Subject: Robot on skates for two-year-olds

Dear design office,

We supply own-label toys to a chain of baby shops and need a hand-moved toy robot on roller skates, for children from 24 months. It has no batteries. A child should be able to push it along the floor, turn its head and arms, spin something with a picture on it and shake something that rattles. We expect to sell 60,000 a year.

The shelf box leaves 225 mm of height, 110 mm of width and 70 mm of depth with the arms hanging. The toy should weigh no more than 200 g, as it will be carried and thrown. It must stay standing when tilted 8 degrees in any direction, since it will live on rugs.

Head and arms must stay where the child leaves them, yet turn with less than 0.1 N m.

It has to pass EN 71-1 for children under three. For you that means a pull of 90 N for ten seconds, along or across anything a child can grip, and a twist of 0.34 N m. Nothing that fits the 31.7 mm small-parts cylinder may come off. At the moving joints, any gap that a finger can reach must stay under 5 mm or over 12 mm. The toy will be chewed and wiped down, so nothing printed or coated may be within reach of a mouth.

The chain reopens our prices every January, and last year we gave away three per cent. We therefore need to start at EUR 5.50 or less ex works, without tooling, and we would rather have a design that is cheap to put together than one that we have to strip later. How it is made, and by whom, is up to you.

Kind regards,
Purchasing, toys

---

**What a two-year-old can do to it**

The toy weighs next to nothing, so the test pulls set the sizes. For the limbs the worst is 90 N across a skate at its axles. If the hip is 64 mm above them, the leg carries 90 × 64 = 5.8 N m there. Next is 90 N at the tip of a hand, 55 mm from the shoulder: 5.0 N m. The twist of 0.34 N m matters only for slender things that stick out.

The box allows 225 × 110 × 70 mm. I settle on 200 mm to the top of a radar dish on the head, 99 mm across the hands and 60 mm along the skates.

The legs could have joints too. But a jointed hip would have to carry 5.8 N m, and a robot that folds at the hip falls over on a rug. So the legs are fixed and splay by 7 degrees, which puts the skates' middles 49.4 mm apart, and the axles of each skate are 42 mm apart. The arms are single pieces without working elbows, because each further joint costs parts and assembly time.

**Six joints that stay put**

Neck, dish, two ears and two shoulders turn and must hold. Friction washers would do it, but their grip depends on how tightly each toy is screwed together. Spring fingers moulded into the ABS shells would save parts, but ABS relaxes under a standing bend. I choose a separate acetal leaf, pressing a rounded pawl into a notched nylon wheel. It spans 19.2 mm and is 4.8 mm wide in the middle and 1.05 mm thick.

At a notch's crest the leaf is bent by up to 0.9 mm. At 7.7 N/mm that is 6.9 N. Half of it acts at each end, 8.4 mm from the edge of the pawl, and 3.45 × 8.4 over a section modulus of 0.88 mm³ gives 33 MPa there, well below acetal's yield. The same leaf serves all six joints; the wheels differ in size and in the slope of their notches. I estimate that the neck slips at 60 mN m, a shoulder at 40 and the dish and ears at 26. An arm of about 8 g with its weight 27 mm out needs only 2 mN m to stay up.

**Keeping the stems in**

Stems could snap in through holes, but a snap that an assembler can push home must then resist 90 N. Instead, each stem carries a flange behind the wall, and the shells close round it. Head and torso split into front and back through the joints' axes, so each of these bearings is two half-round seats. A left and right split would run the seam down the face and through the chest. With the front and back split, the shells are moulded along one direction without slides, which the price needs.

The shells are ABS, 1.9 mm at the sides, 1.7 mm at the front and 1.4 mm at the back, with 1.5 degrees of draft outside. A tongue 1.5 mm high locates the seam. Turning joints have 0.3 mm of play on the diameter.

**The picture in the chest**

A picture on the outside would be chewed. I put it inside a clear ball of 34 mm that spins in the chest. Two card discs sit on a spool, which turns on its own spindle in the ball's hollow trunnions, so the picture keeps moving when the ball stops. The halves are polycarbonate and ultrasonically welded, since screws would be visible and could release small parts. A yellow cup behind the ball closes the trunnions' seats with two screws.

The eyes follow the same rule: a mirrored, stepped reflector and a red pupil sit behind a clear lens, and ribs of the rear shell back them up.

**Legs, rings and skates**

The leg is a 9.5 mm rod, because loose rings have to slide on it. With its core hole it has a section modulus of 83 mm³ at the hip. The pull gives 5,800 / 83 = 70 MPa there, or about 58 MPa if it acts at the middle of the boot. A rod of 8.5 mm would see 98 MPa, which leaves little in hand. ABS yields near 40 MPa, so the leg is nylon with 30 per cent glass, which bears roughly 110 MPa when moist. It runs 22 mm into the torso, is gripped in the hip's floor and in a bulkhead 8.5 mm up, and has a screw through its flats.

Two ABS rings hang on each leg: a flower and a bee, a butterfly and a sun. The bee's feelers are ridges on its head, 0.45 mm high. Free-standing ones would see 41 MPa at the root under the pull, which is about ABS's yield, and a torn-off feeler can choke a child. The rings' 11.6 mm bore passes the leg's upper collar of 11.2 mm but not the lower one of 14.4 mm. They go on before the leg enters the torso, whose hip then keeps them there. The upper ring has about 21 mm to slide, and that is the rattle.

Each skate is two ABS halves moulded sideways, so the blind axle sockets need no slides. The halves clamp a blade at the leg's foot. Polypropylene rollers of 13 mm turn on 2 × 18 mm steel pins, which the closed skate traps.

**Making and assembling it**

At 60,000 a year all the plastic pieces are injection moulded. Arms, legs, ears, eyes, shoulder pivots and rollers are the same on both sides. Slides are left to the dish, ears, neck pivot and picture spool, and core pins to the leg. Bought parts are the four pins and sixteen thread-forming screws of 2.6 mm: twelve 8 mm long, two of 12 for the arms and two of 16 for the hips.

The ball, eyes, arms and skated legs are made up first, and the rings are dropped on the legs. The head front lies face down and takes eyes, dish, ears and neck pivot. The back shell, already gripping its three leaves, goes on from above with three screws. The torso is built the same way: ball and cup, then head, arms and legs, then the back with five screws. Nothing needs service, but every joint except the picture's, inside the welded ball, can be reached again by taking out the screws.

**Check against the brief**

- **Size:** met, at 200 × 99 × 60 mm with the arms hanging. The head clears the torso by 3 mm at the middle, so raising it past 12 mm adds about 10 mm, which the box allows.
- **Mass:** met by estimate, at about 157 g of the 200 g allowed, which leaves 43 g for the changes below; to be weighed.
- **Tilt of 8 degrees:** met by estimate. The rear axles are 18.5 mm behind the legs. Arms swung back move the centre of mass by about 3 mm, and at 91 mm of height that leaves 9 to 10 degrees. A head 10 mm higher, at a third of the mass, lifts the centre by 3 mm and still leaves about 9. To be tested.
- **Holding, and turning below 0.1 N m:** met by estimate, at 26 to 60 mN m; to be measured.
- **Pull of 90 N:** missed at the hips, to be tested elsewhere. The leg itself sees 70 MPa of the 110 it bears. With the pull at the boot's middle I expect about 480 N on the hip screw, as the leg also pries the shells apart, against some 930 N to pull it out. The torso's seam may open by up to 1.6 mm while the load lasts, and the ABS may yield in small spots at the screw's head and the hip's corner. That lifts the seam off its 1.5 mm tongue, so each hip needs a second screw and thicker walls, sized for the pull at the axles. The arm's screw may see 700 N, against about 1,000 N.
- **Twist of 0.34 N m:** to be tested. The click joints slip long before it, but the dish and ears, once fixed, and a shoulder at its stop must bear it.
- **Small parts:** everything small is trapped, so this rests on the pull and drop tests. The rings would not fit the cylinder even if loose, though the butterfly, 32 mm at its narrowest, has only 0.3 mm to spare, and the bee, at 32.3 mm, 0.6 mm.
- **Finger gaps:** met at the clicking joints' own faces, at 0.65 mm or less, at the rollers, at about 3 mm or less, round the ball, where a mouth of about 4 mm narrows inward, and in the claws, which open 12.4 mm. Missed elsewhere: about 5 to 9 mm are left in places between a hanging arm and the body, under the head's edge and under the dish's bowl. Parts also close on each other: a raised arm meets the forward-facing head at 138 degrees, a turned-down ear passes the shoulder by 0.5 mm, and a ring can slide up to the hip. Only a hand drives these, but the test house must judge them. Before release the dish, ears and rings must be fixed firmly enough for the pull, and the rattle moved into a closed capsule where the head's three leaves were. The torso must be filled out towards the arms, the shoulders given stops strong enough for the pull, and the head raised and the arms shortened until they clear torso and rings by over 12 mm, however they are turned.
- **Print and coating out of reach:** met. Labels and mirrors are behind clear plastic, and the outside is coloured through.
- **EUR 5.50:** not costed, so still open. Pieces, assembly and the changes above must be priced before release. The slide-free shells, the single leaf, the shared left and right parts and the assembly from above serve it.

**Open points**

- Not yet in the model that follows: the changes to hips, finger gaps and rattle.
- All of them hold up its release, and so does the price, which is not yet costed.

design.py (build123d, millimetres) builds the pieces and their assembly, and ends with product, the parts list, where each made piece names the folder of its shop programs. Part 1 of 2:

FILE: design.py
"""Skating robot: a hand-moved activity toy of injection-moulded shells, with click joints, a spinning chest ball, rattle rings and rollers."""

from functools import cache
from math import cos, hypot, radians, sin, sqrt, tan

from build123d import *


# Moulding
WALL, FACE_WALL, BACK_WALL = 1.9, 1.7, 1.4
RIB = 1.0  # at its top
DRAFT = 1.5  # degrees, on the shells' sides
RIB_DRAFT = 0.7  # degrees, on ribs, bosses, bores and the shells' insides
CROWN = tan(radians(2))  # the ends of drums that lie in a parting plane are shallow cones, for draft
LIP_H, LIP_T, LIP_PLAY, REBATE_H = 1.5, 0.9, 0.1, 1.7  # the step where two shells meet
PLAY = 0.15  # on the radius of a turning joint
FIT = 0.1  # the play on the radius of a fixed seat
PINCH = 0.04  # a seat that grips is so much tight on each side
LEAD_IN = 0.4  # on tongues, sockets and the mouths of seats
GATE_ROOM = 0.6  # for the stub of a gate that lies in a fit

# Thread-forming screws 2.6 x 8, 2.6 x 12 into the arms and 2.6 x 16 through the legs, and their bosses
SCREW_D, SCREW_L, ARM_SCREW_L, HIP_SCREW_L, SCREW_HEAD_D, SCREW_HEAD_H = 2.6, 8, 12, 16, 4.9, 2.16
PILOT_D, CLEAR_D, BOSS_D, HIP_BOSS_D, WELL_D, WELL_WALL = 2.08, 2.9, 5.2, 6, 5.6, 1
BOSS_TOP = 2  # a well reaches this far past the seam, to its boss
SOCKET = 2.5  # and goes so far over it, which centres the shells before their lips meet
PILOT_FLOOR = 1.5

# Click leaf, one for each of the six click joints: a tapered acetal beam of 7.7 N/mm that reaches 34 MPa.
# The neck slips at about 60 mN m, a shoulder at 40, the dish and the ears at 26
LEAF_L, LEAF_W, LEAF_END_W, LEAF_T, LEAF_SPAN, TAB_W = 22.4, 4.8, 2.9, 1.05, 19.2, 1.8
REST_H = 2.4  # of the notches that grip its tabs
REST_WIDTHS = (6, 8.4, 8.4)  # for a shell's middle leaf, and for the two whose rests run into the side walls
PAWL_R, PAWL_H, PAWL_FLANK = 0.6, 1.1, 50
CLICK_LIFT = 0.45  # the pawl rises so far out of a notch
CLICK_PRELOAD = 0.45  # the leaf is bent so far at rest; the bearing's play gives 0.2 of it back

# Head; heights from the eyes
EYE_Z = 157
HEAD_OUTLINE = dict(top=18, top_corner=(29.2, 16.4), side=(29.7, 0), bottom_corner=(29.2, -17.5), bottom=-23.1, corner=4.6)
HEAD_FRONT, HEAD_BACK = 18, 17
FACE_R, HEAD_EDGE = 250, 3.6
PLINTH_R, PLINTH_TOP = 13, 19.7
EAR_BOSS_R, EAR_BOSS_X = 9.7, 30.7
NOSE_Z, NOSE_D, NOSE_H = -7.9, 4.5, 1.9
HEAD_SCREWS = [(0, 5.4), (-7.5, -14.5), (7.5, -14.5)]
NECK_R, NECK_Z = 13, 132

# Neck pivot; heights from the head's underside
JOURNAL_R, NECK_WHEEL_R, NECK_WHEEL, NECK_TEETH, NECK_FLANK, NECK_LEAF = 8, 11, (-7.7, -3.7), 14, 35, -6.8
NECK_KEY_R, NECK_FLATS, NECK_FLANGE_R, NECK_FLANGE_T, NECK_FLOOR = 6.5, 11, 10.4, 2.2, 3.4
NECK_RELIEF_X = 6.9  # from here outward its shoulder stands clear of the head's gates

# Eyes
EYE_X, EYE_R, SOCKET_R, SOCKET_BLEND = 14.1, 10.75, 13.6, 2.5
EYE_SEAT, EYE_FLANGE_R, EYE_FLANGE_T = 14.6, 12, 1.1
LENS_RIM, LENS_RISE, LENS_T = 1.4, 3.2, 1.3
EYE_RINGS, EYE_STEPS, REFLECTOR_T = (8.1, 6.9, 5.7), (0.6, -0.8, -1.6, -3.2), 1.1
PUPIL_R, PUPIL_H, PEG_R, PEG_H = 5.5, 7.4, 2.3, 4.8
PUPIL_FOOT_H = 1.7  # it is parted and gated this high, above the reflector's lowest step
PEG_BORE_R, EYE_PIN_H, EYE_RIB_L, BACK_RIB_Y = 1.2, 3.5, 6, 10.5
REFLECTOR_FLOOR = -EYE_STEPS[-1]

# Stems of the dish and the ears
STEM_R, STEM_BORE_R, STEM_BORE_END, STEM_WHEEL_R, STEM_TEETH, STEM_FLANK = 4, 2.2, 2.2, 6.5, 10, 16
STEM_END, STEM_LEAF = -8.9, -7.2  # from the flange

# Dish; heights from its flange
DISH_Z = EYE_Z + PLINTH_TOP + 0.65
DISH_A, DISH_B, DISH_H = 18.7, 8.3, 14.5
BOWL_RIM_Y, BOWL_CUT, BOWL_T, BOWL_EDGE, DISH_FOOT_H = -5, 3, 1.4, 0.6, 3.8
DISH_RIBS, DISH_RIB_R = (6.9, 9.3, 12, 14.8), 16
KNOB_R, KNOB_H, KNOB_TIP_R, KNOB_TIP_H = 4.3, 1.6, 1.7, 5.2
DISH_FLANGE_R, DISH_FLANGE_T, DISH_FOOT_R, DISH_FOOT_TOP_R = 10, 2, 8.9, 6.4
STAND_FOOT, STAND_APEX, STAND_BACK, STAND_WALL = 6.3, (2.2, 18.2), 5.6, 1.8
DISH_WHEEL = (STEM_END, -2.55)

# Ear; x from its disc, z from its axis
EAR_X, EAR_R, EAR_T = EAR_BOSS_X + 0.65, 12.5, 1.7
EAR_BLOCK_Y, EAR_BLOCK_ROOT, EAR_BLOCK_END, EAR_BLOCK_X, EAR_WEB = 5.5, (1, 8.3), (9.9, 5.6), 10.9, 1.6
EAR_POCKET = [(2.7, -5.9), (8.9, -3.9), (8.9, 3.9), (2.7, 5.9)]
STALK, STALK_T = [(1.2, 6.5), (7.9, 5.5), (10.4, 17.5), (6, 17.5)], 4
STALK_RIB, STALK_RIB_T = [(4.6, 6.2), (6.4, 6), (8.9, 17.2), (7.3, 17.4)], 5.2
EAR_CONE = [(0, 0.8), (11.5, 0.8), (11.2, 2.2), (7, 4.1), (0, 4.3)]  # radius, x
EAR_HUB = [(0, 1), (3.8, 1), (3.6, 3.2), (0, 4.2)]
EAR_TIP, EAR_TIP_R, EAR_TIP_T, EAR_CUP_R = (8.35, 20.1), 4.6, 5.6, 3  # turned down, the tip passes the shoulder by 0.5
EAR_WHEEL = (STEM_END, -3.9)

# Torso; heights from the ball
BALL_Z = 104.5
CHEST_OUTLINE = dict(top=26.2, top_corner=(27, 25.8), side=(30.4, -1.2), bottom_corner=(30.6, -22), bottom=-25.3, corner=5)
CHEST_FRONT, CHEST_BACK = 21, 19
CHEST_R, CHEST_EDGE = 110, 4
BROW_Y, BROW_Z, BROW_SLOPE = -18.6, 22.2, 36
COLLAR_TOP = NECK_Z - 0.5 - BALL_Z
SHOULDER_X, SHOULDER_Z, SHOULDER_R, SHOULDER_TILT = 32.6, 13.1, 13.5, 7
SHOULDER_POCKET = 3.8  # its inner side, from the boss's face
HIP_X, HIP_Z, HIP_R, HIP_H, HIP_TAPER, LEG_SPLAY = 19.45, 70.2, 10.9, 14, 7, 7
PELVIS_Z, PELVIS_R, PELVIS_TOP_R, PELVIS_H = 72.4, 11, 16.5, 11
WINDOW_R, BEZEL_R, BEZEL_Y = 17.5, 19.7, -20.4
VENT_AT, VENT_ANGLE, VENT_PITCH, VENT_W, VENT_LENGTHS, VENT_DEPTH = (18.25, 18.5), 42, 2.8, 1.7, (6.2, 7.4, 6.2), 0.8
BOLT_AT, BOLT_R, BOLT_Y, BOLT_DOME_R, BOLT_DOME_H = (18.85, -17.3), 3.75, -19.3, 2.5, 1.7
PIPE_D, PIPE_KNEE_X, PIPE_Y, TRIM_ROOT_Y = 1.4, 12.2, -18.9, -16.3
COIL_Z, COIL_L, COIL_H, COIL_Y, COIL_PITCH, COIL_GROOVES = -22.9, 14, 4.5, -20.2, 2.3, 5
ROOF_RIB_AT, ROOF_RIB_W = (13.2, 24), 4.6  # beside the neck
TORSO_SCREWS, PELVIS_SCREW_Z = [(-15.5, 16), (15.5, 16)], -28  # two more pass through the legs

# Chest ball
BALL_Y, BALL_R = -11, 17
BALL_T, BALL_RIM_T = 1.4, 2.2  # the wall thickens to the weld's step
TRUNNION_R, TRUNNION_X, SPINDLE_R, SPINDLE_X = 2.6, 20, 1.3, 18.3
SPINDLE_COLLAR_R, SPINDLE_COLLAR = 1.9, (12, 14.5)  # two collars locate the rotor in the ball
ROTOR_R, ROTOR_H, ROTOR_RIM, ROTOR_WEB, LABEL_R, LABEL_T = 13.1, 6.5, 1.6, 1.3, 12, 0.5
CUP_T, CUP_LUG_R, CUP_SOCKET, CUP_SCREWS = 1, 3.8, 1, [(-24, 0), (24, 0)]  # on the ball's axis
CUP_LUG_T = CUP_SOCKET + WALL
CUP_RELIEF_R = 1.8  # round the ball's gates; the trunnions' rims bear outside it
CUP_FLANGE_R = 19  # clear of the neck's click wheel and of the upper bosses
DIRECTOR_H = 0.4  # the ridge that melts when the ball is welded
BALL_TILT, ROTOR_TILT = 14, 39

# Arm; built along -Y from the shoulder, with Z outward from its inner face
ARM_GAP = 0.5
DRUM_R, DRUM_TOP_R, DRUM_T = 15, 11.5, 11.1
LINK_W, LINK_T, LINK_EDGE, LINK_BLEND = 16, 9, 2, 1.2
ELBOW_AT, ELBOW_L, ELBOW_W, ELBOW_T, ELBOW_EDGE = 24.2, 20.6, 17, 10.8, 4
ELBOW_PLATE_AT, ELBOW_PLATE_R, ELBOW_PLATE_T = 23.2, 10, 4.2
CUFF_OUTLINE, CUFF_T, CUFF_DOME_R = [(2.8, -41.6), (11.5, -34.8), (11.5, -29.8)], 11.4, 25
WRIST_AT, WRIST_STUD_R, WRIST_STUD_T = 36, 2.4, 12.2
CLAW_AT, CLAW_R, CLAW_T, CLAW_EDGE = 45.1, 13.7, 8.4, 1.6
GRIP_AT, GRIP_R, GRIP_MOUTH = 49, 6.9, 12.4  # the mouth is too wide to trap a finger
ARM_WALL, ELBOW_WALL, ARM_RIBS, ARM_RIB_T, SPAR_X, SPAR_T = 1.5, 2.2, 3, 1.2, 6.2, 1.6
CLAW_RIBS = (55, 100)  # degrees from the wrist
PIVOT_R, PIVOT_WHEEL_R, PIVOT_WHEEL, PIVOT_KEY = 5, 8.5, (-11.4, -6.35), 3
PIVOT_FLOOR = 3.2  # under the head of the arm's screw
PIVOT_TEETH, PIVOT_FLANK, PIVOT_LEAF = 4 * ARM_RIBS, 45, -9.6  # two notches to each slot of its key, so every way on gives the same clicks
ARM_SWING = {1: 0, -1: 360 / PIVOT_TEETH}

# Leg; heights along it from the hip. 90 N across the boot bends it with 58 MPa at the hip, where it is fully round.
LEG_R, TOP_COLLAR_R, TOP_COLLAR, LOW_COLLAR_R, LOW_COLLAR = 4.75, 5.6, (-4.6, -2), 7.2, (-34.7, -32.1)
LEG_ENDS, LEG_FLANGE_R, LEG_FLANGE_T = (-50.5, 22), 5.5, 1.7
HIP_RIB_H, HIP_RIB_T, HIP_RIB = 8.5, 1.5, (-17.5, 9.5)  # a bulkhead from the pelvis screw to the hip's outer wall
LEG_BORES, LEG_BORE_STEP = (2.9, 1.9), -14  # the radii at its foot and its top, and where the two core pins meet
HIP_GUSSET_T, HIP_WEB = 2.2, (11.5, 8.3)  # the web's foot, up the leg and outward from it
HIP_SCREW_H, LEG_FLATS, LEG_FLATS_H, SADDLE = 18, 6, 13.5, (-7, 14)  # a screw clamps its flats, in a saddle rib that reaches so far inward and outward
LEG_KEY_L, LEG_KEY_T, LEG_KEY_H = 14, 2.4, 4  # the blade at its foot, which the skate's halves clamp

# Rings
RING_T, RING_WEB, RING_RIM, RING_EDGE, RING_BORE_R, RING_HUB_R, RING_HUB_T = 5.4, 1.2, 1.9, 1.5, 5.8, 8.8, 4
RING_BEAD_R, RING_GROOVE, RING_RECESS_R = 6.6, 0.4, LOW_COLLAR_R + 0.5  # a ring rests on its bead, with the leg's collar loose in its recess
VEIN_W, VEIN_H, SPOT_R = 1, 0.8, 2.6
PETAL_AT, PETAL_R, PETALS = 11.8, 7.2, 5
RAY_R, RAY_ROOT_R, RAYS = 18.9, 12, 8
BUTTERFLY_WINGS = [(11.6, 47, 6.5), (13, 120, 7.8)]  # distance, angle from the tail, radius
BUTTERFLY_BODY = (1.5, 32, 5.4)  # centre, length, width
BEE_WING, BEE_TAIL, BEE_HEAD, BEE_FEELER = (11.3, 7.2, 8.4), (12.8, 5.6, 8), (10.2, 9.5, 5.6), (12.2, 17)
BEE_HEAD_T, FEELER_L, FEELER_W, FEELER_H = 4.3, 3.6, 1.4, 0.45  # the feelers are ridges on the head, too low to grip
RING_SLIDE = 21.3
RINGS = [("Flower", -1, 0, -3), ("Bee", -1, 1, 50), ("Butterfly", 1, 0, 48), ("Sun", 1, 1, 25)]  # side, place in the stack, turn

# Skate; x from its seam
SKATE_X, ANKLE_R, ANKLE_Z, ANKLE_T = 24.7, 8.5, 33.9, 2.5
BOOT_PROFILE = [(8, 8.2), (12, 9.3), (15.2, 12.1), (16.9, 17.2), (16.6, 23.2), (14.3, 28.1), (8.5, 31.8), (5.4, 32.8)]
BAND_STEP = 0.65
SKATE_WALL = 2.05  # along the seam, where the lips lie aslant; the sides are thinner
BOOT_STRETCH, BOOT_Y = 1.35, -1.4
BAND_EDGE = [(-27, 32), (-18.3, 27.8), (-10, 22.9), (0, 19.9), (12, 18.8), (25, 18.6)]
CHASSIS_Z = 7.4
CHASSIS_Y, WHEELBASE = -2.5, 42
CHASSIS_ROWS = [(0, 30, 13, 8.2), (5.5, 29.6, 12, 8), (10.3, 28.7, 9.4, 7.6)]  # x, half length, end radius, height of its centre
CHASSIS_W = CHASSIS_ROWS[-1][0]
LUG_X = CHASSIS_W - 0.2
ROLLER_R, ROLLER_W, FORK_W, FORK_TOP, LUG_R, STUD_R, STUDS = 6.5, 10.5, 11.8, 9.8, 4, 2.4, 4
ROLLER_HUB_R = 2.7
AXLE_D, AXLE_L, AXLE_END_PLAY = 2, 18, 0.4  # ISO 2338, whose length strays by 0.5
AXLES = (CHASSIS_Y - WHEELBASE / 2, CHASSIS_Y + WHEELBASE / 2)
SKATE_SCREWS = [(-11.5, 16.5), (11.5, 16.5)]
ANKLE_RIB_Z, ANKLE_RIB_T, SKATE_PILOT = 22.8, 1.2, 9.5  # the web runs from toe wall to heel wall

SIDES = (-1, 1)
KEYS = [Rot(Z=90 + k * 180 / ARM_RIBS) for k in range(ARM_RIBS)]  # the ribs across an arm's drum; the first runs along the arm
LOW = (Align.CENTER, Align.CENTER, Align.MIN)


def across(y, x=0, z=0):
    """The plane at y that looks to the front."""
    return Plane((x, y, z), (1, 0, 0), (0, -1, 0))


def sideways(side, x=0, y=0, z=0):
    """The plane at side * x that looks outward; its y is up."""
    return Plane((side * x, y, z), (0, side, 0), (side, 0, 0))


def shoulder_plane(side):
    """On the face of a shoulder boss, in the torso; its y runs up the arm."""
    return Plane((side * SHOULDER_X, 0, SHOULDER_Z), (0, side, 0), (side * cos(radians(SHOULDER_TILT)), 0, sin(radians(SHOULDER_TILT))))


def leg_plane(side, x=0, z=0):
    """Under a hip, looking up the leg, for a piece whose origin is at x, z; its x runs outward."""
    s, c = sin(radians(LEG_SPLAY)), cos(radians(LEG_SPLAY))
    return Plane((side * HIP_X - x, 0, HIP_Z - z), (side * c, 0, s), (-side * s, 0, c))


def mirrored(*corners):
    """The corners of an outline's right half, followed by those of its left."""
    return [*corners, *[(-x, y) for x, y in reversed(corners)]]


def lathe(points, radii=None):
    """A solid about Z from (radius, height) corners; radii rounds the corners that it numbers, or chamfers them if no larger than a lead-in."""
    with BuildPart() as part:
        with BuildSketch(Plane.XZ) as section:
            with BuildLine():
                Polyline(points, close=True)
            make_face()
            for k, radius in (radii or {}).items():
                (fillet if radius > LEAD_IN else chamfer)(section.vertices().sort_by_distance(points[k])[0], radius)
        revolve(axis=Axis.Z)
    return part.part


def drum(r, low, high, edge=0, top_r=None):
    """A round body about Z with crowned ends; low and high are the heights of its rims."""
    top_r = top_r or r
    return lathe([(0, low - r * CROWN), (r, low), (top_r, high), (0, high + top_r * CROWN)], {1: edge, 2: edge} if edge else None)


def cap(r, height, edge, slope=DRAFT):
    """A drafted round boss on z = 0 with a rounded top edge."""
    return lathe([(0, 0), (r, 0), (r - height * tan(radians(slope)), height), (0, height)], {2: edge})


def post(r, length):
    """A boss or core pin with its tip on z = 0, growing toward its root at z = length."""
    return Solid.make_cone(r, r + length * tan(radians(RIB_DRAFT)), length)


def rib(width, thickness, length):
    """A rib with its top on z = 0, growing toward its root at z = length."""
    grow = 2 * length * tan(radians(RIB_DRAFT))
    return Solid.make_loft([Wire.make_rect(width, thickness), Wire.make_rect(width + grow, thickness + grow, Plane.XY.offset(length))])


def teeth(r, count, flank):
    """The outline of a click wheel: V notches whose flanks fall from the rim at this angle, one of them on the y axis."""
    root = r - CLICK_LIFT - PAWL_R * (1 / cos(radians(flank)) - 1)
    spread = 1 / tan(radians(flank))
    with BuildSketch() as outline:
        with Locations(Rot(Z=90)):
            Circle(r)
        with PolarLocations(root, count, 90):
            Polygon((0, 0), (0.8, -0.8 * spread), (0.8, 0.8 * spread), align=None, mode=Mode.SUBTRACT)
        fillet(outline.vertices(), 0.35)
    return outline.sketch


def click_wheel(r, count, flank, low, high):
    """A notched flange about Z with crowned ends."""
    with BuildPart() as part:
        extrude(Pos(Z=low - 1) * teeth(r, count, flank), high - low + 2, dir=(0, 0, 1))
        add(drum(r + 0.5, low, high), mode=Mode.INTERSECT)
    return part.part


def leaf_place(plane, height, wheel_r):
    """Where a leaf lies behind the wheel that stands at this height on the plane's axis; its z looks at the wheel."""
    centre = plane.origin + plane.z_dir * height + Vector(0, wheel_r - CLICK_LIFT - CLICK_PRELOAD + PAWL_H + LEAF_T, 0)
    return Plane(centre, plane.z_dir.cross(Vector(0, 1, 0)), (0, -1, 0))


def leaf_rests(place, width):
    """The two notched ribs that carry a leaf; they grip its tabs, so that the shell can be turned over with its leaves in it."""
    grip = TAB_W / 2 - PINCH
    with BuildPart() as notch:
        with BuildSketch(Plane.XZ):
            Polygon(mirrored((grip + LEAD_IN, -0.1), (grip, REST_H - LEAF_T), (grip, REST_H)), align=None)
        extrude(amount=1.5, both=True)
    with BuildPart() as part:
        with Locations(*[place.location * Pos(s * (LEAF_SPAN + RIB) / 2 + s * 0.05, 0, REST_H) * Rot(180, 0, 90) for s in SIDES]):
            add(rib(width, RIB, 16))
            add(notch.part, mode=Mode.SUBTRACT)
    return part.part


def bowed(top, top_corner, side, bottom_corner, bottom, corner, inset):
    """A four-sided outline of arcs with round corners, the same left and right."""
    left = lambda p: (-p[0], p[1])
    with BuildSketch(Plane.XZ) as outline:
        with BuildLine():
            ThreePointArc(left(bottom_corner), (0, bottom), bottom_corner)
            ThreePointArc(bottom_corner, side, top_corner)
            ThreePointArc(top_corner, (0, top), left(top_corner))
            ThreePointArc(left(top_corner), left(side), left(bottom_corner))
        make_face()
        fillet(outline.vertices(), corner)
        if inset:
            offset(amount=-inset)
    return Face(Wire([Edge.make_three_point_arc(arc @ 0, arc @ 0.5, arc @ 1) for arc in outline.sketch.edges()]))


def dome(depth, radius, inset=0):
    """The sphere whose cap, at y = -depth, is a shell's face."""
    return Pos(0, radius - depth, 0) * Solid.make_sphere(radius - inset)


def dome_y(depth, radius, x, z):
    return radius - depth - sqrt(radius**2 - x**2 - z**2)


def cushion(outline, depth, radius, edge, inset, back):
    """The front half of a rounded box with drafted sides and a domed face; a back's face is the thinner."""
    with BuildPart() as part:
        extrude(bowed(**outline, inset=inset), depth + 1, dir=(0, -1, 0))
        draft(part.faces().filter_by(GeomType.CYLINDER), Plane.XZ, RIB_DRAFT if inset > WALL / 2 else DRAFT)
        add(dome(depth, radius, inset * (BACK_WALL if back else FACE_WALL) / WALL), mode=Mode.INTERSECT)
        fillet(part.faces().filter_by(GeomType.SPHERE)[0].edges(), edge - inset)
    return part.part


def seam_faces(body, plane):
    return body.faces().filter_by(plane).filter_by(lambda face: abs(plane.to_local_coords(face.center()).Z) < 1e-4)


def shell(body, plane, tongue, fittings=()):
    """Hollows body(inset), which stands on the plane, adds the fittings, and gives its rim a chamfered tongue or the rebate for one."""
    with BuildPart() as part:
        add(body(0))
        if tongue:
            with BuildPart(mode=Mode.PRIVATE) as lip:
                extrude(seam_faces(body(WALL - LIP_T), plane), LIP_H, dir=-plane.z_dir)
                chamfer(seam_faces(lip.part, plane.offset(-LIP_H))[0].edges(), LEAD_IN)
            add(lip.part)
            add(body(WALL), mode=Mode.SUBTRACT)
            extrude(seam_faces(body(WALL), plane), LIP_H, dir=-plane.z_dir, mode=Mode.SUBTRACT)
        else:
            add(body(WALL), mode=Mode.SUBTRACT)
        for fitting in fittings:
            add(fitting)
        if not tongue:
            extrude(seam_faces(body(WALL - LIP_T - LIP_PLAY), plane), REBATE_H, dir=plane.z_dir, mode=Mode.SUBTRACT)
    return part.part


def seat(r, low, high, flats=0):
    """A stem about Z or its room, round or with two flats."""
    with BuildPart() as part:
        with BuildSketch(Plane.XY.offset(low)):
            Circle(r)
            if flats:
                Rectangle(4 * r, flats, mode=Mode.INTERSECT)
        extrude(amount=high - low)
    return part.part


def mouth(r, low, high, clear_lip):
    """The lead-in of a seat about Z that is split on y = 0; clear_lip opens the tongue beside it, which lies along +Y."""
    with BuildPart() as part:
        with BuildSketch(Plane.XY.offset(low)):
            Polygon(mirrored((r - 1, -2.4), (r + LEAD_IN, 0), (r + LEAD_IN if clear_lip else r - 1, 2.4)), align=None)
        extrude(amount=high - low)
    return part.part


def split_seat(r, low, high, clear_lip, flats=0):
    """The room of a stem between two shells, with its lead-in."""
    with BuildPart() as part:
        add([seat(r, low, high, flats), mouth(r, low, high, clear_lip)])
    return part.part


def boss(d, length):
    """A screw's boss with a chamfered tip on z = 0."""
    return lathe([(0, 0), (d / 2 - 0.3, 0), (d / 2, 0.3), (d / 2 + length * tan(radians(RIB_DRAFT)), length), (0, length)])


def well(length):
    """The tube of a screw's well, with the socket that goes over the boss; they meet at z = 0."""
    r, bore = WELL_D / 2 + WELL_WALL, BOSS_D / 2 + FIT
    return lathe([(0, 0), (bore, 0), (bore + 0.03, LEAD_IN - SOCKET), (bore + 0.03 + LEAD_IN, -SOCKET), (r - 0.03, -SOCKET), (r + length * tan(radians(RIB_DRAFT)), length), (0, length)])


def well_hole(length, floor=WALL):
    """A screw's well and clearance hole, from the face that meets the boss at z = 0."""
    mouth = WELL_D / 2 + length * tan(radians(RIB_DRAFT))
    return lathe([(0, -1), (CLEAR_D / 2, -1), (CLEAR_D / 2, floor), (WELL_D / 2, floor), (mouth, floor + length), (0, floor + length)])


def pilot_hole(depth):
    """A screw's pilot hole with its lead-in, from the boss's top at z = 0."""
    return lathe([(0, -0.1), (CLEAR_D / 2, -0.1), (PILOT_D / 2, 0.5), (PILOT_D / 2 - depth / 100, depth), (0, depth)])


def backward(y, x=0, z=0):
    """The plane at y that looks to the back."""
    return Plane((x, y, z), (1, 0, 0), (0, 1, 0))


# Head


@cache
def head_body(inset, back=False):
    """One half of the head, solid, inset from its outside."""
    with BuildPart() as part:
        add(cushion(HEAD_OUTLINE, HEAD_BACK if back else HEAD_FRONT, FACE_R, HEAD_EDGE, inset, back))
        add(drum(PLINTH_R - inset, 10, PLINTH_TOP - inset, max(1.9 - inset, 0.5)))
        add(drum(NECK_R - inset, NECK_Z - EYE_Z + (NECK_FLOOR if inset == WALL else inset), -15, 0.5))
        split(bisect_by=Plane.XZ)
    return part.part.mirror(Plane.XZ) if back else part.part


def head_seats(grow=0.0, clear_lip=False):
    """The bearings of the dish and the ears, and the keyed seat of the neck pivot."""
    bearing = lambda face: split_seat(STEM_R + PLAY + grow, face - 3 * WALL, face + 3, clear_lip)
    ears = [Plane((0, 0, 0), (0, 0, -s), (s, 0, 0)) * bearing(EAR_BOSS_X) for s in SIDES]
    neck = Pos(Z=NECK_Z - EYE_Z) * split_seat(NECK_KEY_R + FIT + grow, -1, NECK_FLOOR + 1, clear_lip, NECK_FLATS + 2 * (FIT + grow))
    return [*ears, bearing(PLINTH_TOP), neck]


HEAD_LEAVES = [leaf_place(Plane.XY, DISH_Z - EYE_Z + STEM_LEAF, STEM_WHEEL_R),
               *[leaf_place(sideways(s), EAR_X + STEM_LEAF, STEM_WHEEL_R) for s in SIDES]]


def head_half(back):
    """What the two head shells share: wall, lip, ear bosses and seats."""
    with BuildPart() as fittings:
        with Locations(*[sideways(s) for s in SIDES]):
            add(drum(EAR_BOSS_R, HEAD_OUTLINE["side"][0] - 0.75, EAR_BOSS_X, 0.3))
        split(bisect_by=backward(0) if back else across(0))
    with BuildPart() as part:
        add(shell(lambda inset: head_body(inset, back), backward(0) if back else across(0), tongue=not back, fittings=[fittings.part]))
        add(head_seats(clear_lip=not back), mode=Mode.SUBTRACT)
    return part.part


def make_head_front():
    face = HEAD_FRONT - EYE_SEAT
    with BuildPart() as inside:
        with Locations(*[across(-BOSS_TOP, x, z) for x, z in HEAD_SCREWS]):
            add(boss(BOSS_D, HEAD_FRONT))
        with Locations(*[across(-EYE_SEAT, s * EYE_X) for s in SIDES]):
            Cone(EYE_FLANGE_R + 0.1, EYE_FLANGE_R + 2.1, 4, align=LOW)
        add(head_body(WALL - 0.3), mode=Mode.INTERSECT)
    with BuildPart() as part:
        add(head_half(back=False))
        add(inside.part)
        with Locations(across(dome_y(HEAD_FRONT, FACE_R, 0, NOSE_Z), 0, NOSE_Z)):
            add(lathe([(0, -0.5), (NOSE_D / 2 + 0.05, -0.5), (NOSE_D / 2 - 0.05, NOSE_H), (0, NOSE_H)], {2: 1.8}))
        with Locations(*[across(-EYE_SEAT, s * EYE_X) for s in SIDES]):
            add(lathe([(0, -0.5), (EYE_R, -0.5), (EYE_R, LENS_RIM - 0.3), (SOCKET_R - 1.3, face - 0.4), (SOCKET_R, face + 0.1), (0, face + 0.1)], {3: SOCKET_BLEND}), mode=Mode.SUBTRACT)
        for x, z in HEAD_SCREWS:
            add(across(-BOSS_TOP, x, z) * pilot_hole(-dome_y(HEAD_FRONT, FACE_R, x, z) - BOSS_TOP - PILOT_FLOOR), mode=Mode.SUBTRACT)
    return part.part


def make_head_back():
    backing_y = -EYE_SEAT + EYE_FLANGE_T + REFLECTOR_FLOOR + REFLECTOR_T + FIT
    reach = HEAD_BACK - backing_y
    wells = [backward(-BOSS_TOP, x, z) for x, z in HEAD_SCREWS]
    with BuildPart() as inside:
        with Locations(*wells):
            add(well(HEAD_BACK + BOSS_TOP))
        # a pin enters each eye, and its crossed ribs hold the eye in its socket against a poke
        with Locations(*[backward(backing_y, s * EYE_X).location * Rot(Z=turn) for s in SIDES for turn in (0, 90)]):
            add(rib(EYE_RIB_L, RIB, reach))
        with Locations(*[backward(BACK_RIB_Y, s * EYE_X) for s in SIDES]):
            add(rib(RIB, -2 * HEAD_OUTLINE["bottom"], HEAD_BACK - BACK_RIB_Y))
        with Locations(*[across(HEAD_BACK, s * EYE_X) for s in SIDES]):
            add(cap(PEG_BORE_R - FIT + reach * tan(radians(RIB_DRAFT)), reach + EYE_PIN_H, 0.6, RIB_DRAFT))
        add([leaf_rests(place, width) for place, width in zip(HEAD_LEAVES, REST_WIDTHS)])
        add(head_body(WALL - 0.3, True).fuse(Pos(-20, -15, -20) * Solid.make_box(40, 16, 33)), mode=Mode.INTERSECT)
    with BuildPart() as part:
        add(head_half(back=True))
        add(inside.part)
        with Locations(*wells):
            add(well_hole(HEAD_BACK + BOSS_TOP), mode=Mode.SUBTRACT)
    return part.part


def make_neck_pivot():
    """Click wheel, journal, key and flange in one; the head's shells close round the key, and the torso's round the journal."""
    low, high = NECK_WHEEL
    shoulder, key_bore = -0.3, NECK_FLATS / 2 - WALL
    with BuildPart() as part:
        add(click_wheel(NECK_WHEEL_R, NECK_TEETH, NECK_FLANK, low, high))
        add(drum(JOURNAL_R, high - 1, shoulder, 0.3))
        with Locations(*[way(0, s * (NECK_RELIEF_X + 1), shoulder) for s in SIDES for way in (across, backward)]):
            add(rib(2, 2 * GATE_ROOM, JOURNAL_R), mode=Mode.SUBTRACT)
        add(seat(NECK_KEY_R, high, NECK_FLOOR + 1, flats=NECK_FLATS))
        add(drum(NECK_FLANGE_R, NECK_FLOOR + FIT, NECK_FLOOR + NECK_FLANGE_T, 0.3))
        add(lathe([(0, low - 1), (NECK_WHEEL_R - 2.3, low - 1), (NECK_WHEEL_R - 2.4, high - WALL), (JOURNAL_R - WALL, high - WALL), (JOURNAL_R - WALL - 0.1, shoulder - WALL),
                   (key_bore + 0.1, shoulder - WALL), (key_bore, NECK_FLOOR), (0, NECK_FLOOR)]), mode=Mode.SUBTRACT)
    return part.part


def make_eye_lens():
    r, top = EYE_R - FIT, LENS_RIM + LENS_RISE
    inner_r = r - LENS_T
    under = lambda at: top - LENS_T - (LENS_RISE - 0.2) * (at / inner_r) ** 2
    with BuildPart() as part:
        with BuildSketch(Plane.XZ):
            with BuildLine():
                rings = [p for at in EYE_RINGS for p in ((at + 0.05, under(at) - 0.15), (at - 0.05, under(at) + 0.2))]
                Polyline((r, LENS_RIM), (r, 0), (EYE_FLANGE_R, 0), (EYE_FLANGE_R, -EYE_FLANGE_T), (inner_r, -EYE_FLANGE_T), (inner_r, under(inner_r)), *rings)
                TangentArc((0, under(0)), rings[-1], tangent=(1, 0))
                Line((0, under(0)), (0, top))
                TangentArc((0, top), (r, LENS_RIM), tangent=(1, 0))
            make_face()
        revolve(axis=Axis.Z)
    return part.part


def make_eye_reflector():
    """A stepped cone; its flange lies on z = 0, and a spigot centres it in the lens."""
    spigot_r = EYE_R - 2 * FIT - LENS_T
    steps = [p for r, top, foot in zip(EYE_RINGS, EYE_STEPS, EYE_STEPS[1:]) for p in ((r + 0.15, top), (r, foot))]
    with BuildPart() as part:
        add(lathe([(0, -REFLECTOR_FLOOR - REFLECTOR_T), (EYE_RINGS[-1] + 1, -REFLECTOR_FLOOR - REFLECTOR_T), (spigot_r + 0.4, -REFLECTOR_T), (EYE_FLANGE_R, -REFLECTOR_T), (EYE_FLANGE_R, 0),
                   (spigot_r, 0), (spigot_r, EYE_STEPS[0]), *steps, (0, -REFLECTOR_FLOOR)]))
        with Locations((0, 0, -REFLECTOR_FLOOR)):
            add(cap(PEG_R, PEG_H, 1.2, RIB_DRAFT))
        with Locations((0, 0, -REFLECTOR_FLOOR - REFLECTOR_T)):
            add(cap(PEG_BORE_R, PEG_H, 0.5, RIB_DRAFT), mode=Mode.SUBTRACT)
    return part.part


def make_pupil():
    """A red dome that slips on the reflector's peg; the lens keeps it there."""
    slope = tan(radians(DRAFT))
    with BuildPart() as part:
        add(lathe([(0, 0), (PUPIL_R - PUPIL_FOOT_H * slope, 0), (PUPIL_R, PUPIL_FOOT_H), (PUPIL_R - (PUPIL_H - PUPIL_FOOT_H) * slope, PUPIL_H), (0, PUPIL_H)], {3: 4.8}))
        add(cap(PEG_R + FIT, PEG_H + 0.2, 1.2, RIB_DRAFT), mode=Mode.SUBTRACT)
    return part.part


def stem(wheel):
    """The stem and click wheel of the dish or an ear, below z = 0."""
    with BuildPart() as part:
        add(drum(STEM_R, wheel[1] - 1, 0.5))
        add(click_wheel(STEM_WHEEL_R, STEM_TEETH, STEM_FLANK, *wheel))
    return part.part


def stem_bore(wheel):
    low, step = wheel[0] - 1, wheel[1] - 1.7
    return lathe([(0, low), (STEM_WHEEL_R - 2.1, low), (STEM_WHEEL_R - 2.25, step), (STEM_BORE_R + 0.1, step), (STEM_BORE_R, STEM_BORE_END), (0, STEM_BORE_END)], {4: 1.5})


def bowl(inset):
    """The spheroid that the dish is a slice of."""
    minor = hypot(DISH_B, BOWL_CUT)
    with BuildPart() as part:
        with BuildSketch():
            Ellipse(DISH_A * minor / DISH_B - inset * 1.4, minor - inset)
            split(bisect_by=Plane.XZ)
        revolve(axis=Axis.X)
    return Pos(0, BOWL_RIM_Y - BOWL_CUT, DISH_H) * part.part


def make_dish():
    rim, (apex_x, apex) = backward(BOWL_RIM_Y), STAND_APEX
    with BuildPart() as stand:
        with BuildSketch(across(BOWL_RIM_Y + BOWL_EDGE)):
            Polygon(mirrored((STAND_FOOT, DISH_FLANGE_T), STAND_APEX), align=None)
        extrude(amount=-10.5, taper=1)
        split(bisect_by=Plane((0, STAND_BACK, 3), z_dir=(0, -1, -0.2)))
    with BuildPart() as arc:
        add(lathe([(DISH_RIB_R - 0.35, 0), (DISH_RIB_R + 0.35, 0), (DISH_RIB_R + 0.5, 6), (DISH_RIB_R - 0.5, 6)]))
        with Locations((-DISH_RIB_R, 0)):
            Box(8, 2 * DISH_B, 14, mode=Mode.INTERSECT)
    with BuildPart() as ribs:
        with Locations(*[backward(BOWL_RIM_Y + 0.4, s * (x - DISH_RIB_R), DISH_H).location * Rot(Z=90 + 90 * s) for x in DISH_RIBS for s in SIDES]):
            add(arc.part)
        add(bowl(BOWL_T - 0.4), mode=Mode.INTERSECT)
        add(bowl(BOWL_T + 0.7), mode=Mode.SUBTRACT)
    with BuildPart() as knob:
        with Locations(across(BOWL_RIM_Y, 0, DISH_H)):
            add(lathe([(0, -6), (KNOB_R + 0.1, -6), (KNOB_R - 0.1, KNOB_H), (KNOB_TIP_R + 0.1, 2 * KNOB_H), (KNOB_TIP_R, KNOB_TIP_H), (0, KNOB_TIP_H)], {2: 1.6, 4: 1.5}))
        add(bowl(BOWL_T / 2), mode=Mode.INTERSECT)
    with BuildPart() as pocket:
        with BuildSketch(across(BOWL_RIM_Y + BOWL_EDGE + BOWL_T)):
            Polygon(mirrored((STAND_FOOT - STAND_WALL, DISH_FOOT_H + 0.1), (apex_x - 1, apex - 1.3)), align=None)
        extrude(amount=-12, taper=-0.7)
        add(bowl(0.15), mode=Mode.SUBTRACT)
        with BuildSketch(across(BOWL_RIM_Y - 1.2)):
            Polygon(mirrored((2, DISH_H - 2.2), (1.1, DISH_H + 2.1)), align=None)
        extrude(amount=-8, taper=-0.7)
    with BuildPart() as part:
        add(bowl(0))
        split(bisect_by=rim)
        fillet(seam_faces(part.part, rim)[0].edges(), BOWL_EDGE)
        add(stand.part)
        add(bowl(BOWL_T), mode=Mode.SUBTRACT)
        add(ribs.part)
        add(knob.part)
        add(drum(DISH_FLANGE_R, 0, DISH_FLANGE_T, 0.85))
        add(lathe([(0, 1), (DISH_FOOT_R, 1), (DISH_FOOT_R - 0.2, DISH_FLANGE_T + 0.3), (DISH_FOOT_TOP_R, DISH_FOOT_H - 0.2), (0, DISH_FOOT_H)]))
        add(stem(DISH_WHEEL))
        add([pocket.part, stem_bore(DISH_WHEEL)], mode=Mode.SUBTRACT)
    return part.part


def make_ear():
    outward = Plane((0, 0, 0), (0, 0, -1), (1, 0, 0))
    below = lambda p: (p[0], -p[1])
    with BuildPart() as front:
        with BuildSketch(Plane.XZ) as block:
            with BuildLine():
                Polyline(EAR_BLOCK_END, EAR_BLOCK_ROOT, below(EAR_BLOCK_ROOT), below(EAR_BLOCK_END))
                ThreePointArc(below(EAR_BLOCK_END), (EAR_BLOCK_X, 0), EAR_BLOCK_END)
            make_face()
            fillet(block.vertices().group_by(Axis.X)[-1], 1.4)
        extrude(amount=EAR_BLOCK_Y, taper=2)
        fillet(front.edges().group_by(Axis.Y)[0], 0.5)
        # the stalk: a blade with a rib along it
        with BuildSketch(Plane.XZ):
            Polygon(STALK, align=None)
        extrude(amount=STALK_T / 2, taper=3)
        with BuildSketch(Plane.XZ):
            Polygon(STALK_RIB, align=None)
        extrude(amount=STALK_RIB_T / 2, taper=8)
        with Locations(across(0, *EAR_TIP)):
            add(lathe([(0, 0), (EAR_TIP_R, 0), (EAR_TIP_R - 0.1, EAR_TIP_T / 2), (0, EAR_TIP_T / 2)], {2: 1.5}))
            add(lathe([(0, EAR_WEB / 2), (EAR_CUP_R - 0.15, EAR_WEB / 2), (EAR_CUP_R + 0.1, 4), (0, 4)], {1: 0.4}), mode=Mode.SUBTRACT)
    with BuildPart() as pocket:
        with BuildSketch(across(-EAR_WEB / 2)) as mouth:
            Polygon(EAR_POCKET, align=None)
            fillet(mouth.vertices(), 0.6)
        extrude(amount=EAR_R, taper=-1.5)
    with BuildPart() as part:
        add([front.part, mirror(front.part, Plane.XZ, mode=Mode.PRIVATE)])
        with Locations(outward):
            add(drum(EAR_R, 0, EAR_T, 0.7))
            add(lathe(EAR_CONE))
        add([pocket.part, mirror(pocket.part, Plane.XZ, mode=Mode.PRIVATE)], mode=Mode.SUBTRACT)
        with Locations(outward):
            add(lathe(EAR_HUB, {2: 1.5}))
            add(stem(EAR_WHEEL))
            add(stem_bore(EAR_WHEEL), mode=Mode.SUBTRACT)
    return part.part


def make_click_leaf():
    shoulder = LEAF_SPAN / 2 - PLAY
    apex = PAWL_H + PAWL_R * (1 / cos(radians(PAWL_FLANK)) - 1)
    foot = apex / tan(radians(PAWL_FLANK))
    with BuildPart() as part:
        with BuildSketch():
            Polygon(mirrored((foot, -LEAF_W / 2), (shoulder, -LEAF_END_W / 2), (shoulder, LEAF_END_W / 2), (foot, LEAF_W / 2)), align=None)
            Rectangle(LEAF_L, TAB_W)
        extrude(amount=LEAF_T)
        with BuildSketch(Plane.XZ) as pawl:
            Polygon((-foot, LEAF_T), (foot, LEAF_T), (0, LEAF_T + apex), align=None)
            fillet(pawl.vertices().sort_by(Axis.Y)[-1], PAWL_R)
        extrude(amount=LEAF_W / 2, both=True)
    return part.part


# Torso


def shoulder_pocket():
    """Between a shoulder boss's face and the torso's side, so that the pivot has two seats; it narrows away from the seam."""
    taper = SHOULDER_R * tan(radians(RIB_DRAFT))
    with BuildPart() as part:
        with BuildSketch(Plane.XZ):
            Polygon((0, -SHOULDER_POCKET), (SHOULDER_R, taper - SHOULDER_POCKET), (SHOULDER_R, -WALL - taper), (0, -WALL), align=None)
            mirror(about=Plane.YZ)
        extrude(amount=SHOULDER_R, both=True)
        Cylinder(SHOULDER_R - WALL, SHOULDER_R, mode=Mode.INTERSECT)
    return part.part


@cache
def torso_body(inset, back=False):
    """One half of the torso, solid, inset from its outside."""
    with BuildPart() as chest:
        add(cushion(CHEST_OUTLINE, CHEST_BACK if back else CHEST_FRONT, CHEST_R, CHEST_EDGE, inset, back))
        if not back:
            brow = Plane((0, BROW_Y, BROW_Z), z_dir=(0, sin(radians(BROW_SLOPE)), -cos(radians(BROW_SLOPE)))).offset(inset)
            split(bisect_by=brow)
    pocket = shoulder_pocket()
    with BuildPart() as part:
        add(chest.part)
        with Locations(*[shoulder_plane(s) for s in SIDES]):
            if inset < WALL - 0.5:
                add(drum(SHOULDER_R - inset, -9, -inset, max(0.9 - inset, 0.5)))
            elif inset == WALL:
                add(pocket)
        with Locations(*[leg_plane(s, z=BALL_Z) for s in SIDES]):
            add(drum(HIP_R - inset, inset, HIP_H + inset, 2.6 - inset, HIP_R - inset - HIP_H * tan(radians(HIP_TAPER))))
        low = PELVIS_Z - BALL_Z + inset
        add(drum(PELVIS_R - inset * 0.6, low, low + PELVIS_H, 2.4 - inset, PELVIS_TOP_R - inset))
        split(bisect_by=Plane.XZ)
    return part.part.mirror(Plane.XZ) if back else part.part


def torso_seats(grow=0.0, clear_lip=False):
    """The bearings of the neck and the arms, and the seats that grip each leg in the hip's floor, in its bulkhead and at its flats."""
    arms = [shoulder_plane(s).location * Rot(Z=-90 * s) * split_seat(PIVOT_R + PLAY + grow, -8, 4, clear_lip) for s in SIDES]
    hips = [leg_plane(s, z=BALL_Z).location * Rot(Z=90 - 90 * s) for s in SIDES]
    rooms = [split_seat(LEG_R - PINCH + grow, -4, WALL + 1, clear_lip), split_seat(LEG_R - PINCH + grow, HIP_RIB_H - 2, HIP_RIB_H + 2, clear_lip),
             split_seat(LEG_R + grow, LEG_FLATS_H, LEG_ENDS[1] + 1, clear_lip, LEG_FLATS + 2 * grow)]
    return [split_seat(JOURNAL_R + PLAY + grow, COLLAR_TOP - 6, COLLAR_TOP + 1, clear_lip), *arms, *[hip * room for hip in hips for room in rooms]]


HIP_SCREWS = [(top.X, top.Z) for top in (leg_plane(s, z=BALL_Z).offset(HIP_SCREW_H).origin for s in SIDES)]
TORSO_LEAVES = [leaf_place(Plane.XY, NECK_Z - BALL_Z + NECK_LEAF, NECK_WHEEL_R),
                *[leaf_place(shoulder_plane(s), ARM_GAP + PIVOT_LEAF, PIVOT_WHEEL_R) for s in SIDES]]

def torso_half(back):
    """What the two torso shells share: wall, lip, neck collar, ribs and seats."""
    half = backward(0) if back else across(0)
    with BuildPart() as collar:
        add(drum(NECK_R + 0.1, CHEST_OUTLINE["top"] - 0.55, COLLAR_TOP, 0.3))
        split(bisect_by=half)
    with BuildPart() as ribs:
        for s in SIDES:
            leg = leg_plane(s, z=BALL_Z)
            on_leg = lambda height, out=0: Plane(leg.offset(height).origin + leg.x_dir * out, leg.x_dir, half.z_dir)
            inward, outward = SADDLE[0] if back else 0, SADDLE[1]  # the front leaves room for the ball's cup
            add(on_leg(HIP_RIB_H, sum(HIP_RIB) / 2) * rib(HIP_RIB[1] - HIP_RIB[0], HIP_RIB_T, 16))
            add(on_leg(HIP_SCREW_H, (inward + outward) / 2) * rib(outward - inward, RIB + 0.1, CHEST_FRONT))
            # a gusset ties the screw's boss or well to the bulkhead, clear of the leg, and a web carries the hip's wall on to the saddle
            add(on_leg((HIP_WEB[0] + HIP_SCREW_H) / 2, HIP_WEB[1]) * rib(RIB + 0.2, HIP_SCREW_H - HIP_WEB[0], CHEST_FRONT))
            add(on_leg((HIP_RIB_H + HIP_SCREW_H) / 2).offset(LEG_R + 2 * PLAY) * rib(HIP_GUSSET_T, HIP_SCREW_H - HIP_RIB_H, CHEST_FRONT))
            add(on_leg(HIP_SCREW_H).offset(LEG_FLATS / 2) * post(WELL_D / 2 + WELL_WALL if back else HIP_BOSS_D / 2, CHEST_FRONT))
            add(Plane((s * ROOF_RIB_AT[0], 0, ROOF_RIB_AT[1]), (0, 0, 1), half.z_dir) * rib(ROOF_RIB_W, RIB, CHEST_FRONT))
        if back:
            add(backward(0, 0, PELVIS_SCREW_Z) * post(WELL_D / 2 + WELL_WALL, CHEST_BACK))
        add(torso_body(WALL - 0.3, back), mode=Mode.INTERSECT)
    with BuildPart() as part:
        add(shell(lambda inset: torso_body(inset, back), half, tongue=not back, fittings=[collar.part, ribs.part]))
        add(torso_seats(clear_lip=not back), mode=Mode.SUBTRACT)
    return part.part


def chest_y(x, z):
    return dome_y(CHEST_FRONT, CHEST_R, x, z)


def make_torso_front():
    pelvis = across(REBATE_H, 0, PELVIS_SCREW_Z)
    with BuildPart() as inside:
        with Locations(*[across(-BOSS_TOP, x, z) for x, z in TORSO_SCREWS], *[across(BALL_Y + CUP_SOCKET, x, z) for x, z in CUP_SCREWS]):
            add(boss(BOSS_D, CHEST_FRONT))
        with Locations(pelvis):
            add([post(BOSS_D / 2, CHEST_FRONT), Pos(Y=-1.5) * rib(BOSS_D - 0.6, 3, CHEST_FRONT)])
        with Locations(across(BALL_Y)):
            add(post(WINDOW_R + WALL - 0.3, CHEST_FRONT))
            # webs tie the upper bosses to the window's collar
            for x, z in TORSO_SCREWS:
                add(Rot(Z=Vector(1, 0).get_signed_angle(Vector(x, z), Vector(0, 0, 1))) * Pos(hypot(x, z) - BOSS_D / 2, 0, 0.3) * rib(3, 3.4, CHEST_FRONT))
        add(torso_body(WALL - 0.3).fuse(pelvis * post(BOSS_D, REBATE_H)), mode=Mode.INTERSECT)
    with BuildPart() as vents:
        with BuildSketch(across(-CHEST_FRONT)):
            for s in SIDES:
                with Locations(Pos(s * VENT_AT[0], VENT_AT[1]) * Rot(Z=-s * VENT_ANGLE)):
                    for k, length in enumerate(VENT_LENGTHS):
                        with Locations(((k - 1) * VENT_PITCH, 0)):
                            RectangleRounded(VENT_W, length, 0.4)
        extrude(amount=-6, taper=1)
        add(dome(CHEST_FRONT, CHEST_R, VENT_DEPTH), mode=Mode.SUBTRACT)
    with BuildPart() as pipe:
        with BuildSketch(across(TRIM_ROOT_Y)):
            with BuildLine():
                FilletPolyline((-BOLT_AT[0], BOLT_AT[1]), (-PIPE_KNEE_X, COIL_Z), (PIPE_KNEE_X, COIL_Z), BOLT_AT, radius=2)
                offset(amount=PIPE_D / 2)
            make_face()
        extrude(amount=TRIM_ROOT_Y - PIPE_Y, taper=1)
        fillet(pipe.edges().group_by(Axis.Y)[0], 0.6)
    with BuildPart() as coil:
        with BuildSketch(across(COIL_Y, 0, COIL_Z)):
            Rectangle(COIL_L, COIL_H - 0.2)
        extrude(amount=-8, taper=-1)
        fillet(coil.edges().filter_by(Axis.X).group_by(Axis.Y)[0], 1.8)
        with Locations((0, COIL_Y - 0.05, COIL_Z)), GridLocations(COIL_PITCH, 0, COIL_GROOVES, 1):
            Cylinder(0.6, 2 * COIL_H, mode=Mode.SUBTRACT)
    with BuildPart() as trim:
        add([pipe.part, coil.part])
        with BuildSketch(*[across(TRIM_ROOT_Y, s * BOLT_AT[0], BOLT_AT[1]) for s in SIDES]):
            RegularPolygon(BOLT_R, 6)
        extrude(amount=TRIM_ROOT_Y - BOLT_Y, taper=1)
        for s in SIDES:
            with Locations(across(BOLT_Y, s * BOLT_AT[0], BOLT_AT[1])):
                add(lathe([(0, -1), (BOLT_DOME_R + 0.05, -1), (BOLT_DOME_R - 0.05, BOLT_DOME_H), (0, BOLT_DOME_H)], {2: 1.5}))
                with Locations(Pos(Z=1.1) * Rot(Z=s * 45)):
                    add(rib(3 * BOLT_DOME_R, 0.7, 1), mode=Mode.SUBTRACT)
        add(across(0) * lathe([(0, 18), (BEZEL_R + 0.3, 18), (BEZEL_R - 0.2, -BEZEL_Y), (0, -BEZEL_Y)], {2: 0.9}))
        add(torso_body(WALL - 0.3), mode=Mode.SUBTRACT)
    with BuildPart() as part:
        add(torso_half(back=False))
        add(inside.part)
        add(trim.part)
        add(vents.part, mode=Mode.SUBTRACT)
        with Locations(across(0)):
            add(lathe([(0, 9), (WINDOW_R - 0.2, 9), (WINDOW_R, -BEZEL_Y - 0.5), (WINDOW_R + 0.6, -BEZEL_Y + 0.1), (WINDOW_R + 0.6, 24), (0, 24)]), mode=Mode.SUBTRACT)
        add(trunnion_seat(), mode=Mode.SUBTRACT)
        for x, z in TORSO_SCREWS:
            add(across(-BOSS_TOP, x, z) * pilot_hole(-chest_y(x, z) - WALL - 0.2 - BOSS_TOP), mode=Mode.SUBTRACT)
        for x, z in HIP_SCREWS:
            add(across(-LEG_FLATS / 2, x, z) * pilot_hole(-chest_y(x, z) - PILOT_FLOOR - LEG_FLATS / 2), mode=Mode.SUBTRACT)
        add(pelvis * pilot_hole(PELVIS_R), mode=Mode.SUBTRACT)
        for x, z in CUP_SCREWS:
            add(across(BALL_Y + CUP_SOCKET, x, z) * pilot_hole(BALL_Y + CUP_SOCKET - chest_y(x, z) - PILOT_FLOOR), mode=Mode.SUBTRACT)
    return part.part


def trunnion_seat(grow=0.0):
    return sideways(1, 0, BALL_Y) * seat(TRUNNION_R + PLAY + grow, -TRUNNION_X - 2 * PLAY, TRUNNION_X + 2 * PLAY)


def make_torso_back():
    wells = [backward(-BOSS_TOP, x, z) for x, z in TORSO_SCREWS]
    with BuildPart() as inside:
        with Locations(*wells):
            add(well(CHEST_BACK + BOSS_TOP))
        add([leaf_rests(place, width) for place, width in zip(TORSO_LEAVES, REST_WIDTHS)])
        add(torso_body(WALL - 0.3, True).fuse(Pos(-24, -15, -22) * Solid.make_box(48, 16, 43)), mode=Mode.INTERSECT)
    with BuildPart() as part:
        add(torso_half(back=True))
        add(inside.part)
        with Locations(*wells, *[backward(LEG_FLATS / 2, x, z) for x, z in HIP_SCREWS], backward(REBATE_H, 0, PELVIS_SCREW_Z)):
            add(well_hole(CHEST_BACK + BOSS_TOP), mode=Mode.SUBTRACT)
    return part.part


def ball_half(tongue):
    """A clear hemisphere above z = 0, with half of each trunnion; the rotor's spindle turns inside them."""
    step_r, rim_r = BALL_R - BALL_RIM_T / 2, BALL_R - BALL_RIM_T
    with BuildPart() as hollow:
        Sphere(BALL_R - BALL_T, rotation=(0, 0, 90))
        add(cap(rim_r, BALL_R, 1), rotation=(0, 0, 90), mode=Mode.INTERSECT)
    with BuildPart() as part:
        Sphere(BALL_R, rotation=(0, 0, 90))
        with Locations(Plane.YZ):
            add(drum(TRUNNION_R, -TRUNNION_X, TRUNNION_X, 0.4))
        add(hollow.part, mode=Mode.SUBTRACT)
        split(bisect_by=Plane.XY)
        with BuildSketch():
            Circle(step_r + (-LIP_PLAY if tongue else LIP_PLAY) / 2)
            Circle(rim_r - (0 if tongue else 1), mode=Mode.SUBTRACT)
            Rectangle(2 * BALL_R, 2 * TRUNNION_R + (0.4 if tongue else 0), mode=Mode.SUBTRACT)
        extrude(amount=-1 if tongue else 1.1, mode=Mode.ADD if tongue else Mode.SUBTRACT)
        if tongue:
            middle = (step_r + rim_r) / 2
            with BuildPart(mode=Mode.PRIVATE) as director:
                add(lathe([(middle - 0.3, -1), (middle, -1 - DIRECTOR_H), (middle + 0.3, -1)]))
                Box(2 * BALL_R, 2 * TRUNNION_R + 1, BALL_R, mode=Mode.SUBTRACT)
            add(director.part)
        with Locations(Plane.YZ):
            add(seat(SPINDLE_R + PLAY, -SPINDLE_X - PLAY, SPINDLE_X + PLAY), mode=Mode.SUBTRACT)
    return part.part


def make_ball_top():
    return ball_half(tongue=True)


def make_ball_bottom():
    return ball_half(tongue=False)


def make_picture_rotor():
    """A spool on a spindle along X, with a sunk face for a label at each end."""
    end, (root, shoulder) = SPINDLE_X - GATE_ROOM, SPINDLE_COLLAR
    with BuildPart() as part:
        with BuildSketch(Plane.YZ):
            waist = ROTOR_H - ROTOR_RIM
            Polygon((0, waist - 0.25), (ROTOR_R + 1, waist), (ROTOR_R + 1, ROTOR_H), (-ROTOR_R - 1, ROTOR_H), (-ROTOR_R - 1, waist), align=None)
        extrude(amount=ROTOR_R + 1, both=True)
        add(lathe([(0, 0), (ROTOR_R, 0), (ROTOR_R, ROTOR_H), (0, ROTOR_H)], {2: 0.4}), mode=Mode.INTERSECT)
        with Locations((0, 0, ROTOR_H - LABEL_T)):
            Cylinder(LABEL_R + 0.15, 1, align=LOW, mode=Mode.SUBTRACT)
        mirror(about=Plane.XY)
        Box(2 * ROTOR_R - 2, ROTOR_WEB, 2 * waist + 1)
        with Locations(Plane.YZ):
            add(lathe([(0, -end), (SPINDLE_R, -end), (SPINDLE_R, end), (0, end)], {1: 0.3, 2: 0.3}))
            add([seat(SPINDLE_COLLAR_R, root, shoulder), seat(SPINDLE_COLLAR_R, -shoulder, -root)])
    return part.part


def make_label():
    with BuildPart() as part:
        Cylinder(LABEL_R, LABEL_T, align=LOW)
    return part.part


def make_ball_cup():
    """Its rim lies on y = 0 and closes the trunnions' seats; two sockets locate it on its bosses."""
    relief = TRUNNION_X + PLAY + GATE_ROOM
    with BuildPart() as part:
        Sphere(WINDOW_R + CUP_T, rotation=(0, 0, -90))
        split(bisect_by=backward(0))
        with BuildSketch(backward(0)):
            Circle(CUP_FLANGE_R)
        extrude(amount=BACK_WALL)
        with BuildSketch(backward(0)):
            SlotCenterPoint((0, 0), CUP_SCREWS[1], 2 * CUP_LUG_R)
        extrude(amount=CUP_LUG_T)
        with Locations(sideways(1)):
            add(drum(TRUNNION_R + 1.5, -TRUNNION_X - 1.2, TRUNNION_X + 1.2, 0.3))
        split(bisect_by=backward(0))
        Sphere(WINDOW_R, rotation=(0, 0, -90), mode=Mode.SUBTRACT)
        add([Pos(Y=-BALL_Y) * trunnion_seat(), sideways(1) * seat(CUP_RELIEF_R, -relief, relief)], mode=Mode.SUBTRACT)
        with Locations(*[backward(0, x, z) for x, z in CUP_SCREWS]):
            Cylinder(CLEAR_D / 2, 3 * CUP_LUG_T, mode=Mode.SUBTRACT)
            Cylinder(BOSS_D / 2 + FIT, 2 * CUP_SOCKET, mode=Mode.SUBTRACT)
    return part.part


# Arm


def claw_outline(inset):
    with BuildSketch() as outline:
        with Locations((0, -CLAW_AT)):
            Circle(CLAW_R - inset)
        with Locations((0, -GRIP_AT)):
            Circle(GRIP_R + inset, mode=Mode.SUBTRACT)
            Rectangle(GRIP_MOUTH + 2 * inset, 2 * CLAW_R, align=(Align.CENTER, Align.MAX), mode=Mode.SUBTRACT)
    return blended(outline.sketch, -2 if inset == 0 else -0.7)


def shoulder_drum(inset):
    with BuildPart() as part:
        with BuildSketch(Plane.XZ) as section:
            with BuildLine():
                top = (DRUM_TOP_R - inset * 0.5, DRUM_T - inset)
                Polyline((DRUM_R - inset, 0), (0, 0), (0, top[1]), top)
                TangentArc((DRUM_R - inset, 0), top, tangent=(-tan(radians(DRAFT)), 1))
            make_face()
            fillet(section.vertices().sort_by_distance(top)[0], 0.9)
        revolve(axis=Axis.Z)
    return part.part


def pad(outline, height, edge):
    """A drafted block on z = 0 with a rounded top edge."""
    with BuildPart() as part:
        extrude(outline, height, dir=(0, 0, 1), taper=1)
        fillet(part.edges().group_by(Axis.Z)[-1], edge)
    return part.part


def elbow(inset, roof):
    """Inset from its sides, and by roof from its top."""
    with BuildSketch(Plane.XY.shift_origin((0, -ELBOW_AT))) as outline:
        SlotOverall(ELBOW_L - 2 * inset, ELBOW_W - 2 * inset, rotation=90)
    return pad(outline.sketch, ELBOW_T - roof, ELBOW_EDGE - roof)


def link(inset, roof):
    """The lower block that carries the elbow into the shoulder drum."""
    with BuildSketch(Plane.XY.shift_origin((0, -DRUM_R + 1))) as outline:
        RectangleRounded(LINK_W - 2 * inset, DRUM_R, LINK_EDGE + 0.5)
    return pad(outline.sketch, LINK_T - roof, LINK_EDGE - roof / 2)


def cuff(inset):
    """A domed shield over the root of the claw."""
    with BuildPart() as part:
        with BuildSketch() as outline:
            Polygon(mirrored(*CUFF_OUTLINE), align=None)
            fillet(outline.vertices().group_by(Axis.Y)[0], 6)
            fillet(outline.vertices().group_by(Axis.X)[0] + outline.vertices().group_by(Axis.X)[-1], 2.1)
            if inset:
                offset(amount=-inset)
        extrude(amount=CUFF_T + 1)
        draft(part.faces().filter_by(lambda face: abs(face.normal_at().Z) < 0.5), Plane.XY, 1)
        with Locations((0, -WRIST_AT, CUFF_T - CUFF_DOME_R)):
            Sphere(CUFF_DOME_R - inset, rotation=(0, 90, 0), mode=Mode.INTERSECT)
        if not inset:
            fillet(part.faces().filter_by(GeomType.SPHERE)[0].edges(), 1.2)
    return part.part
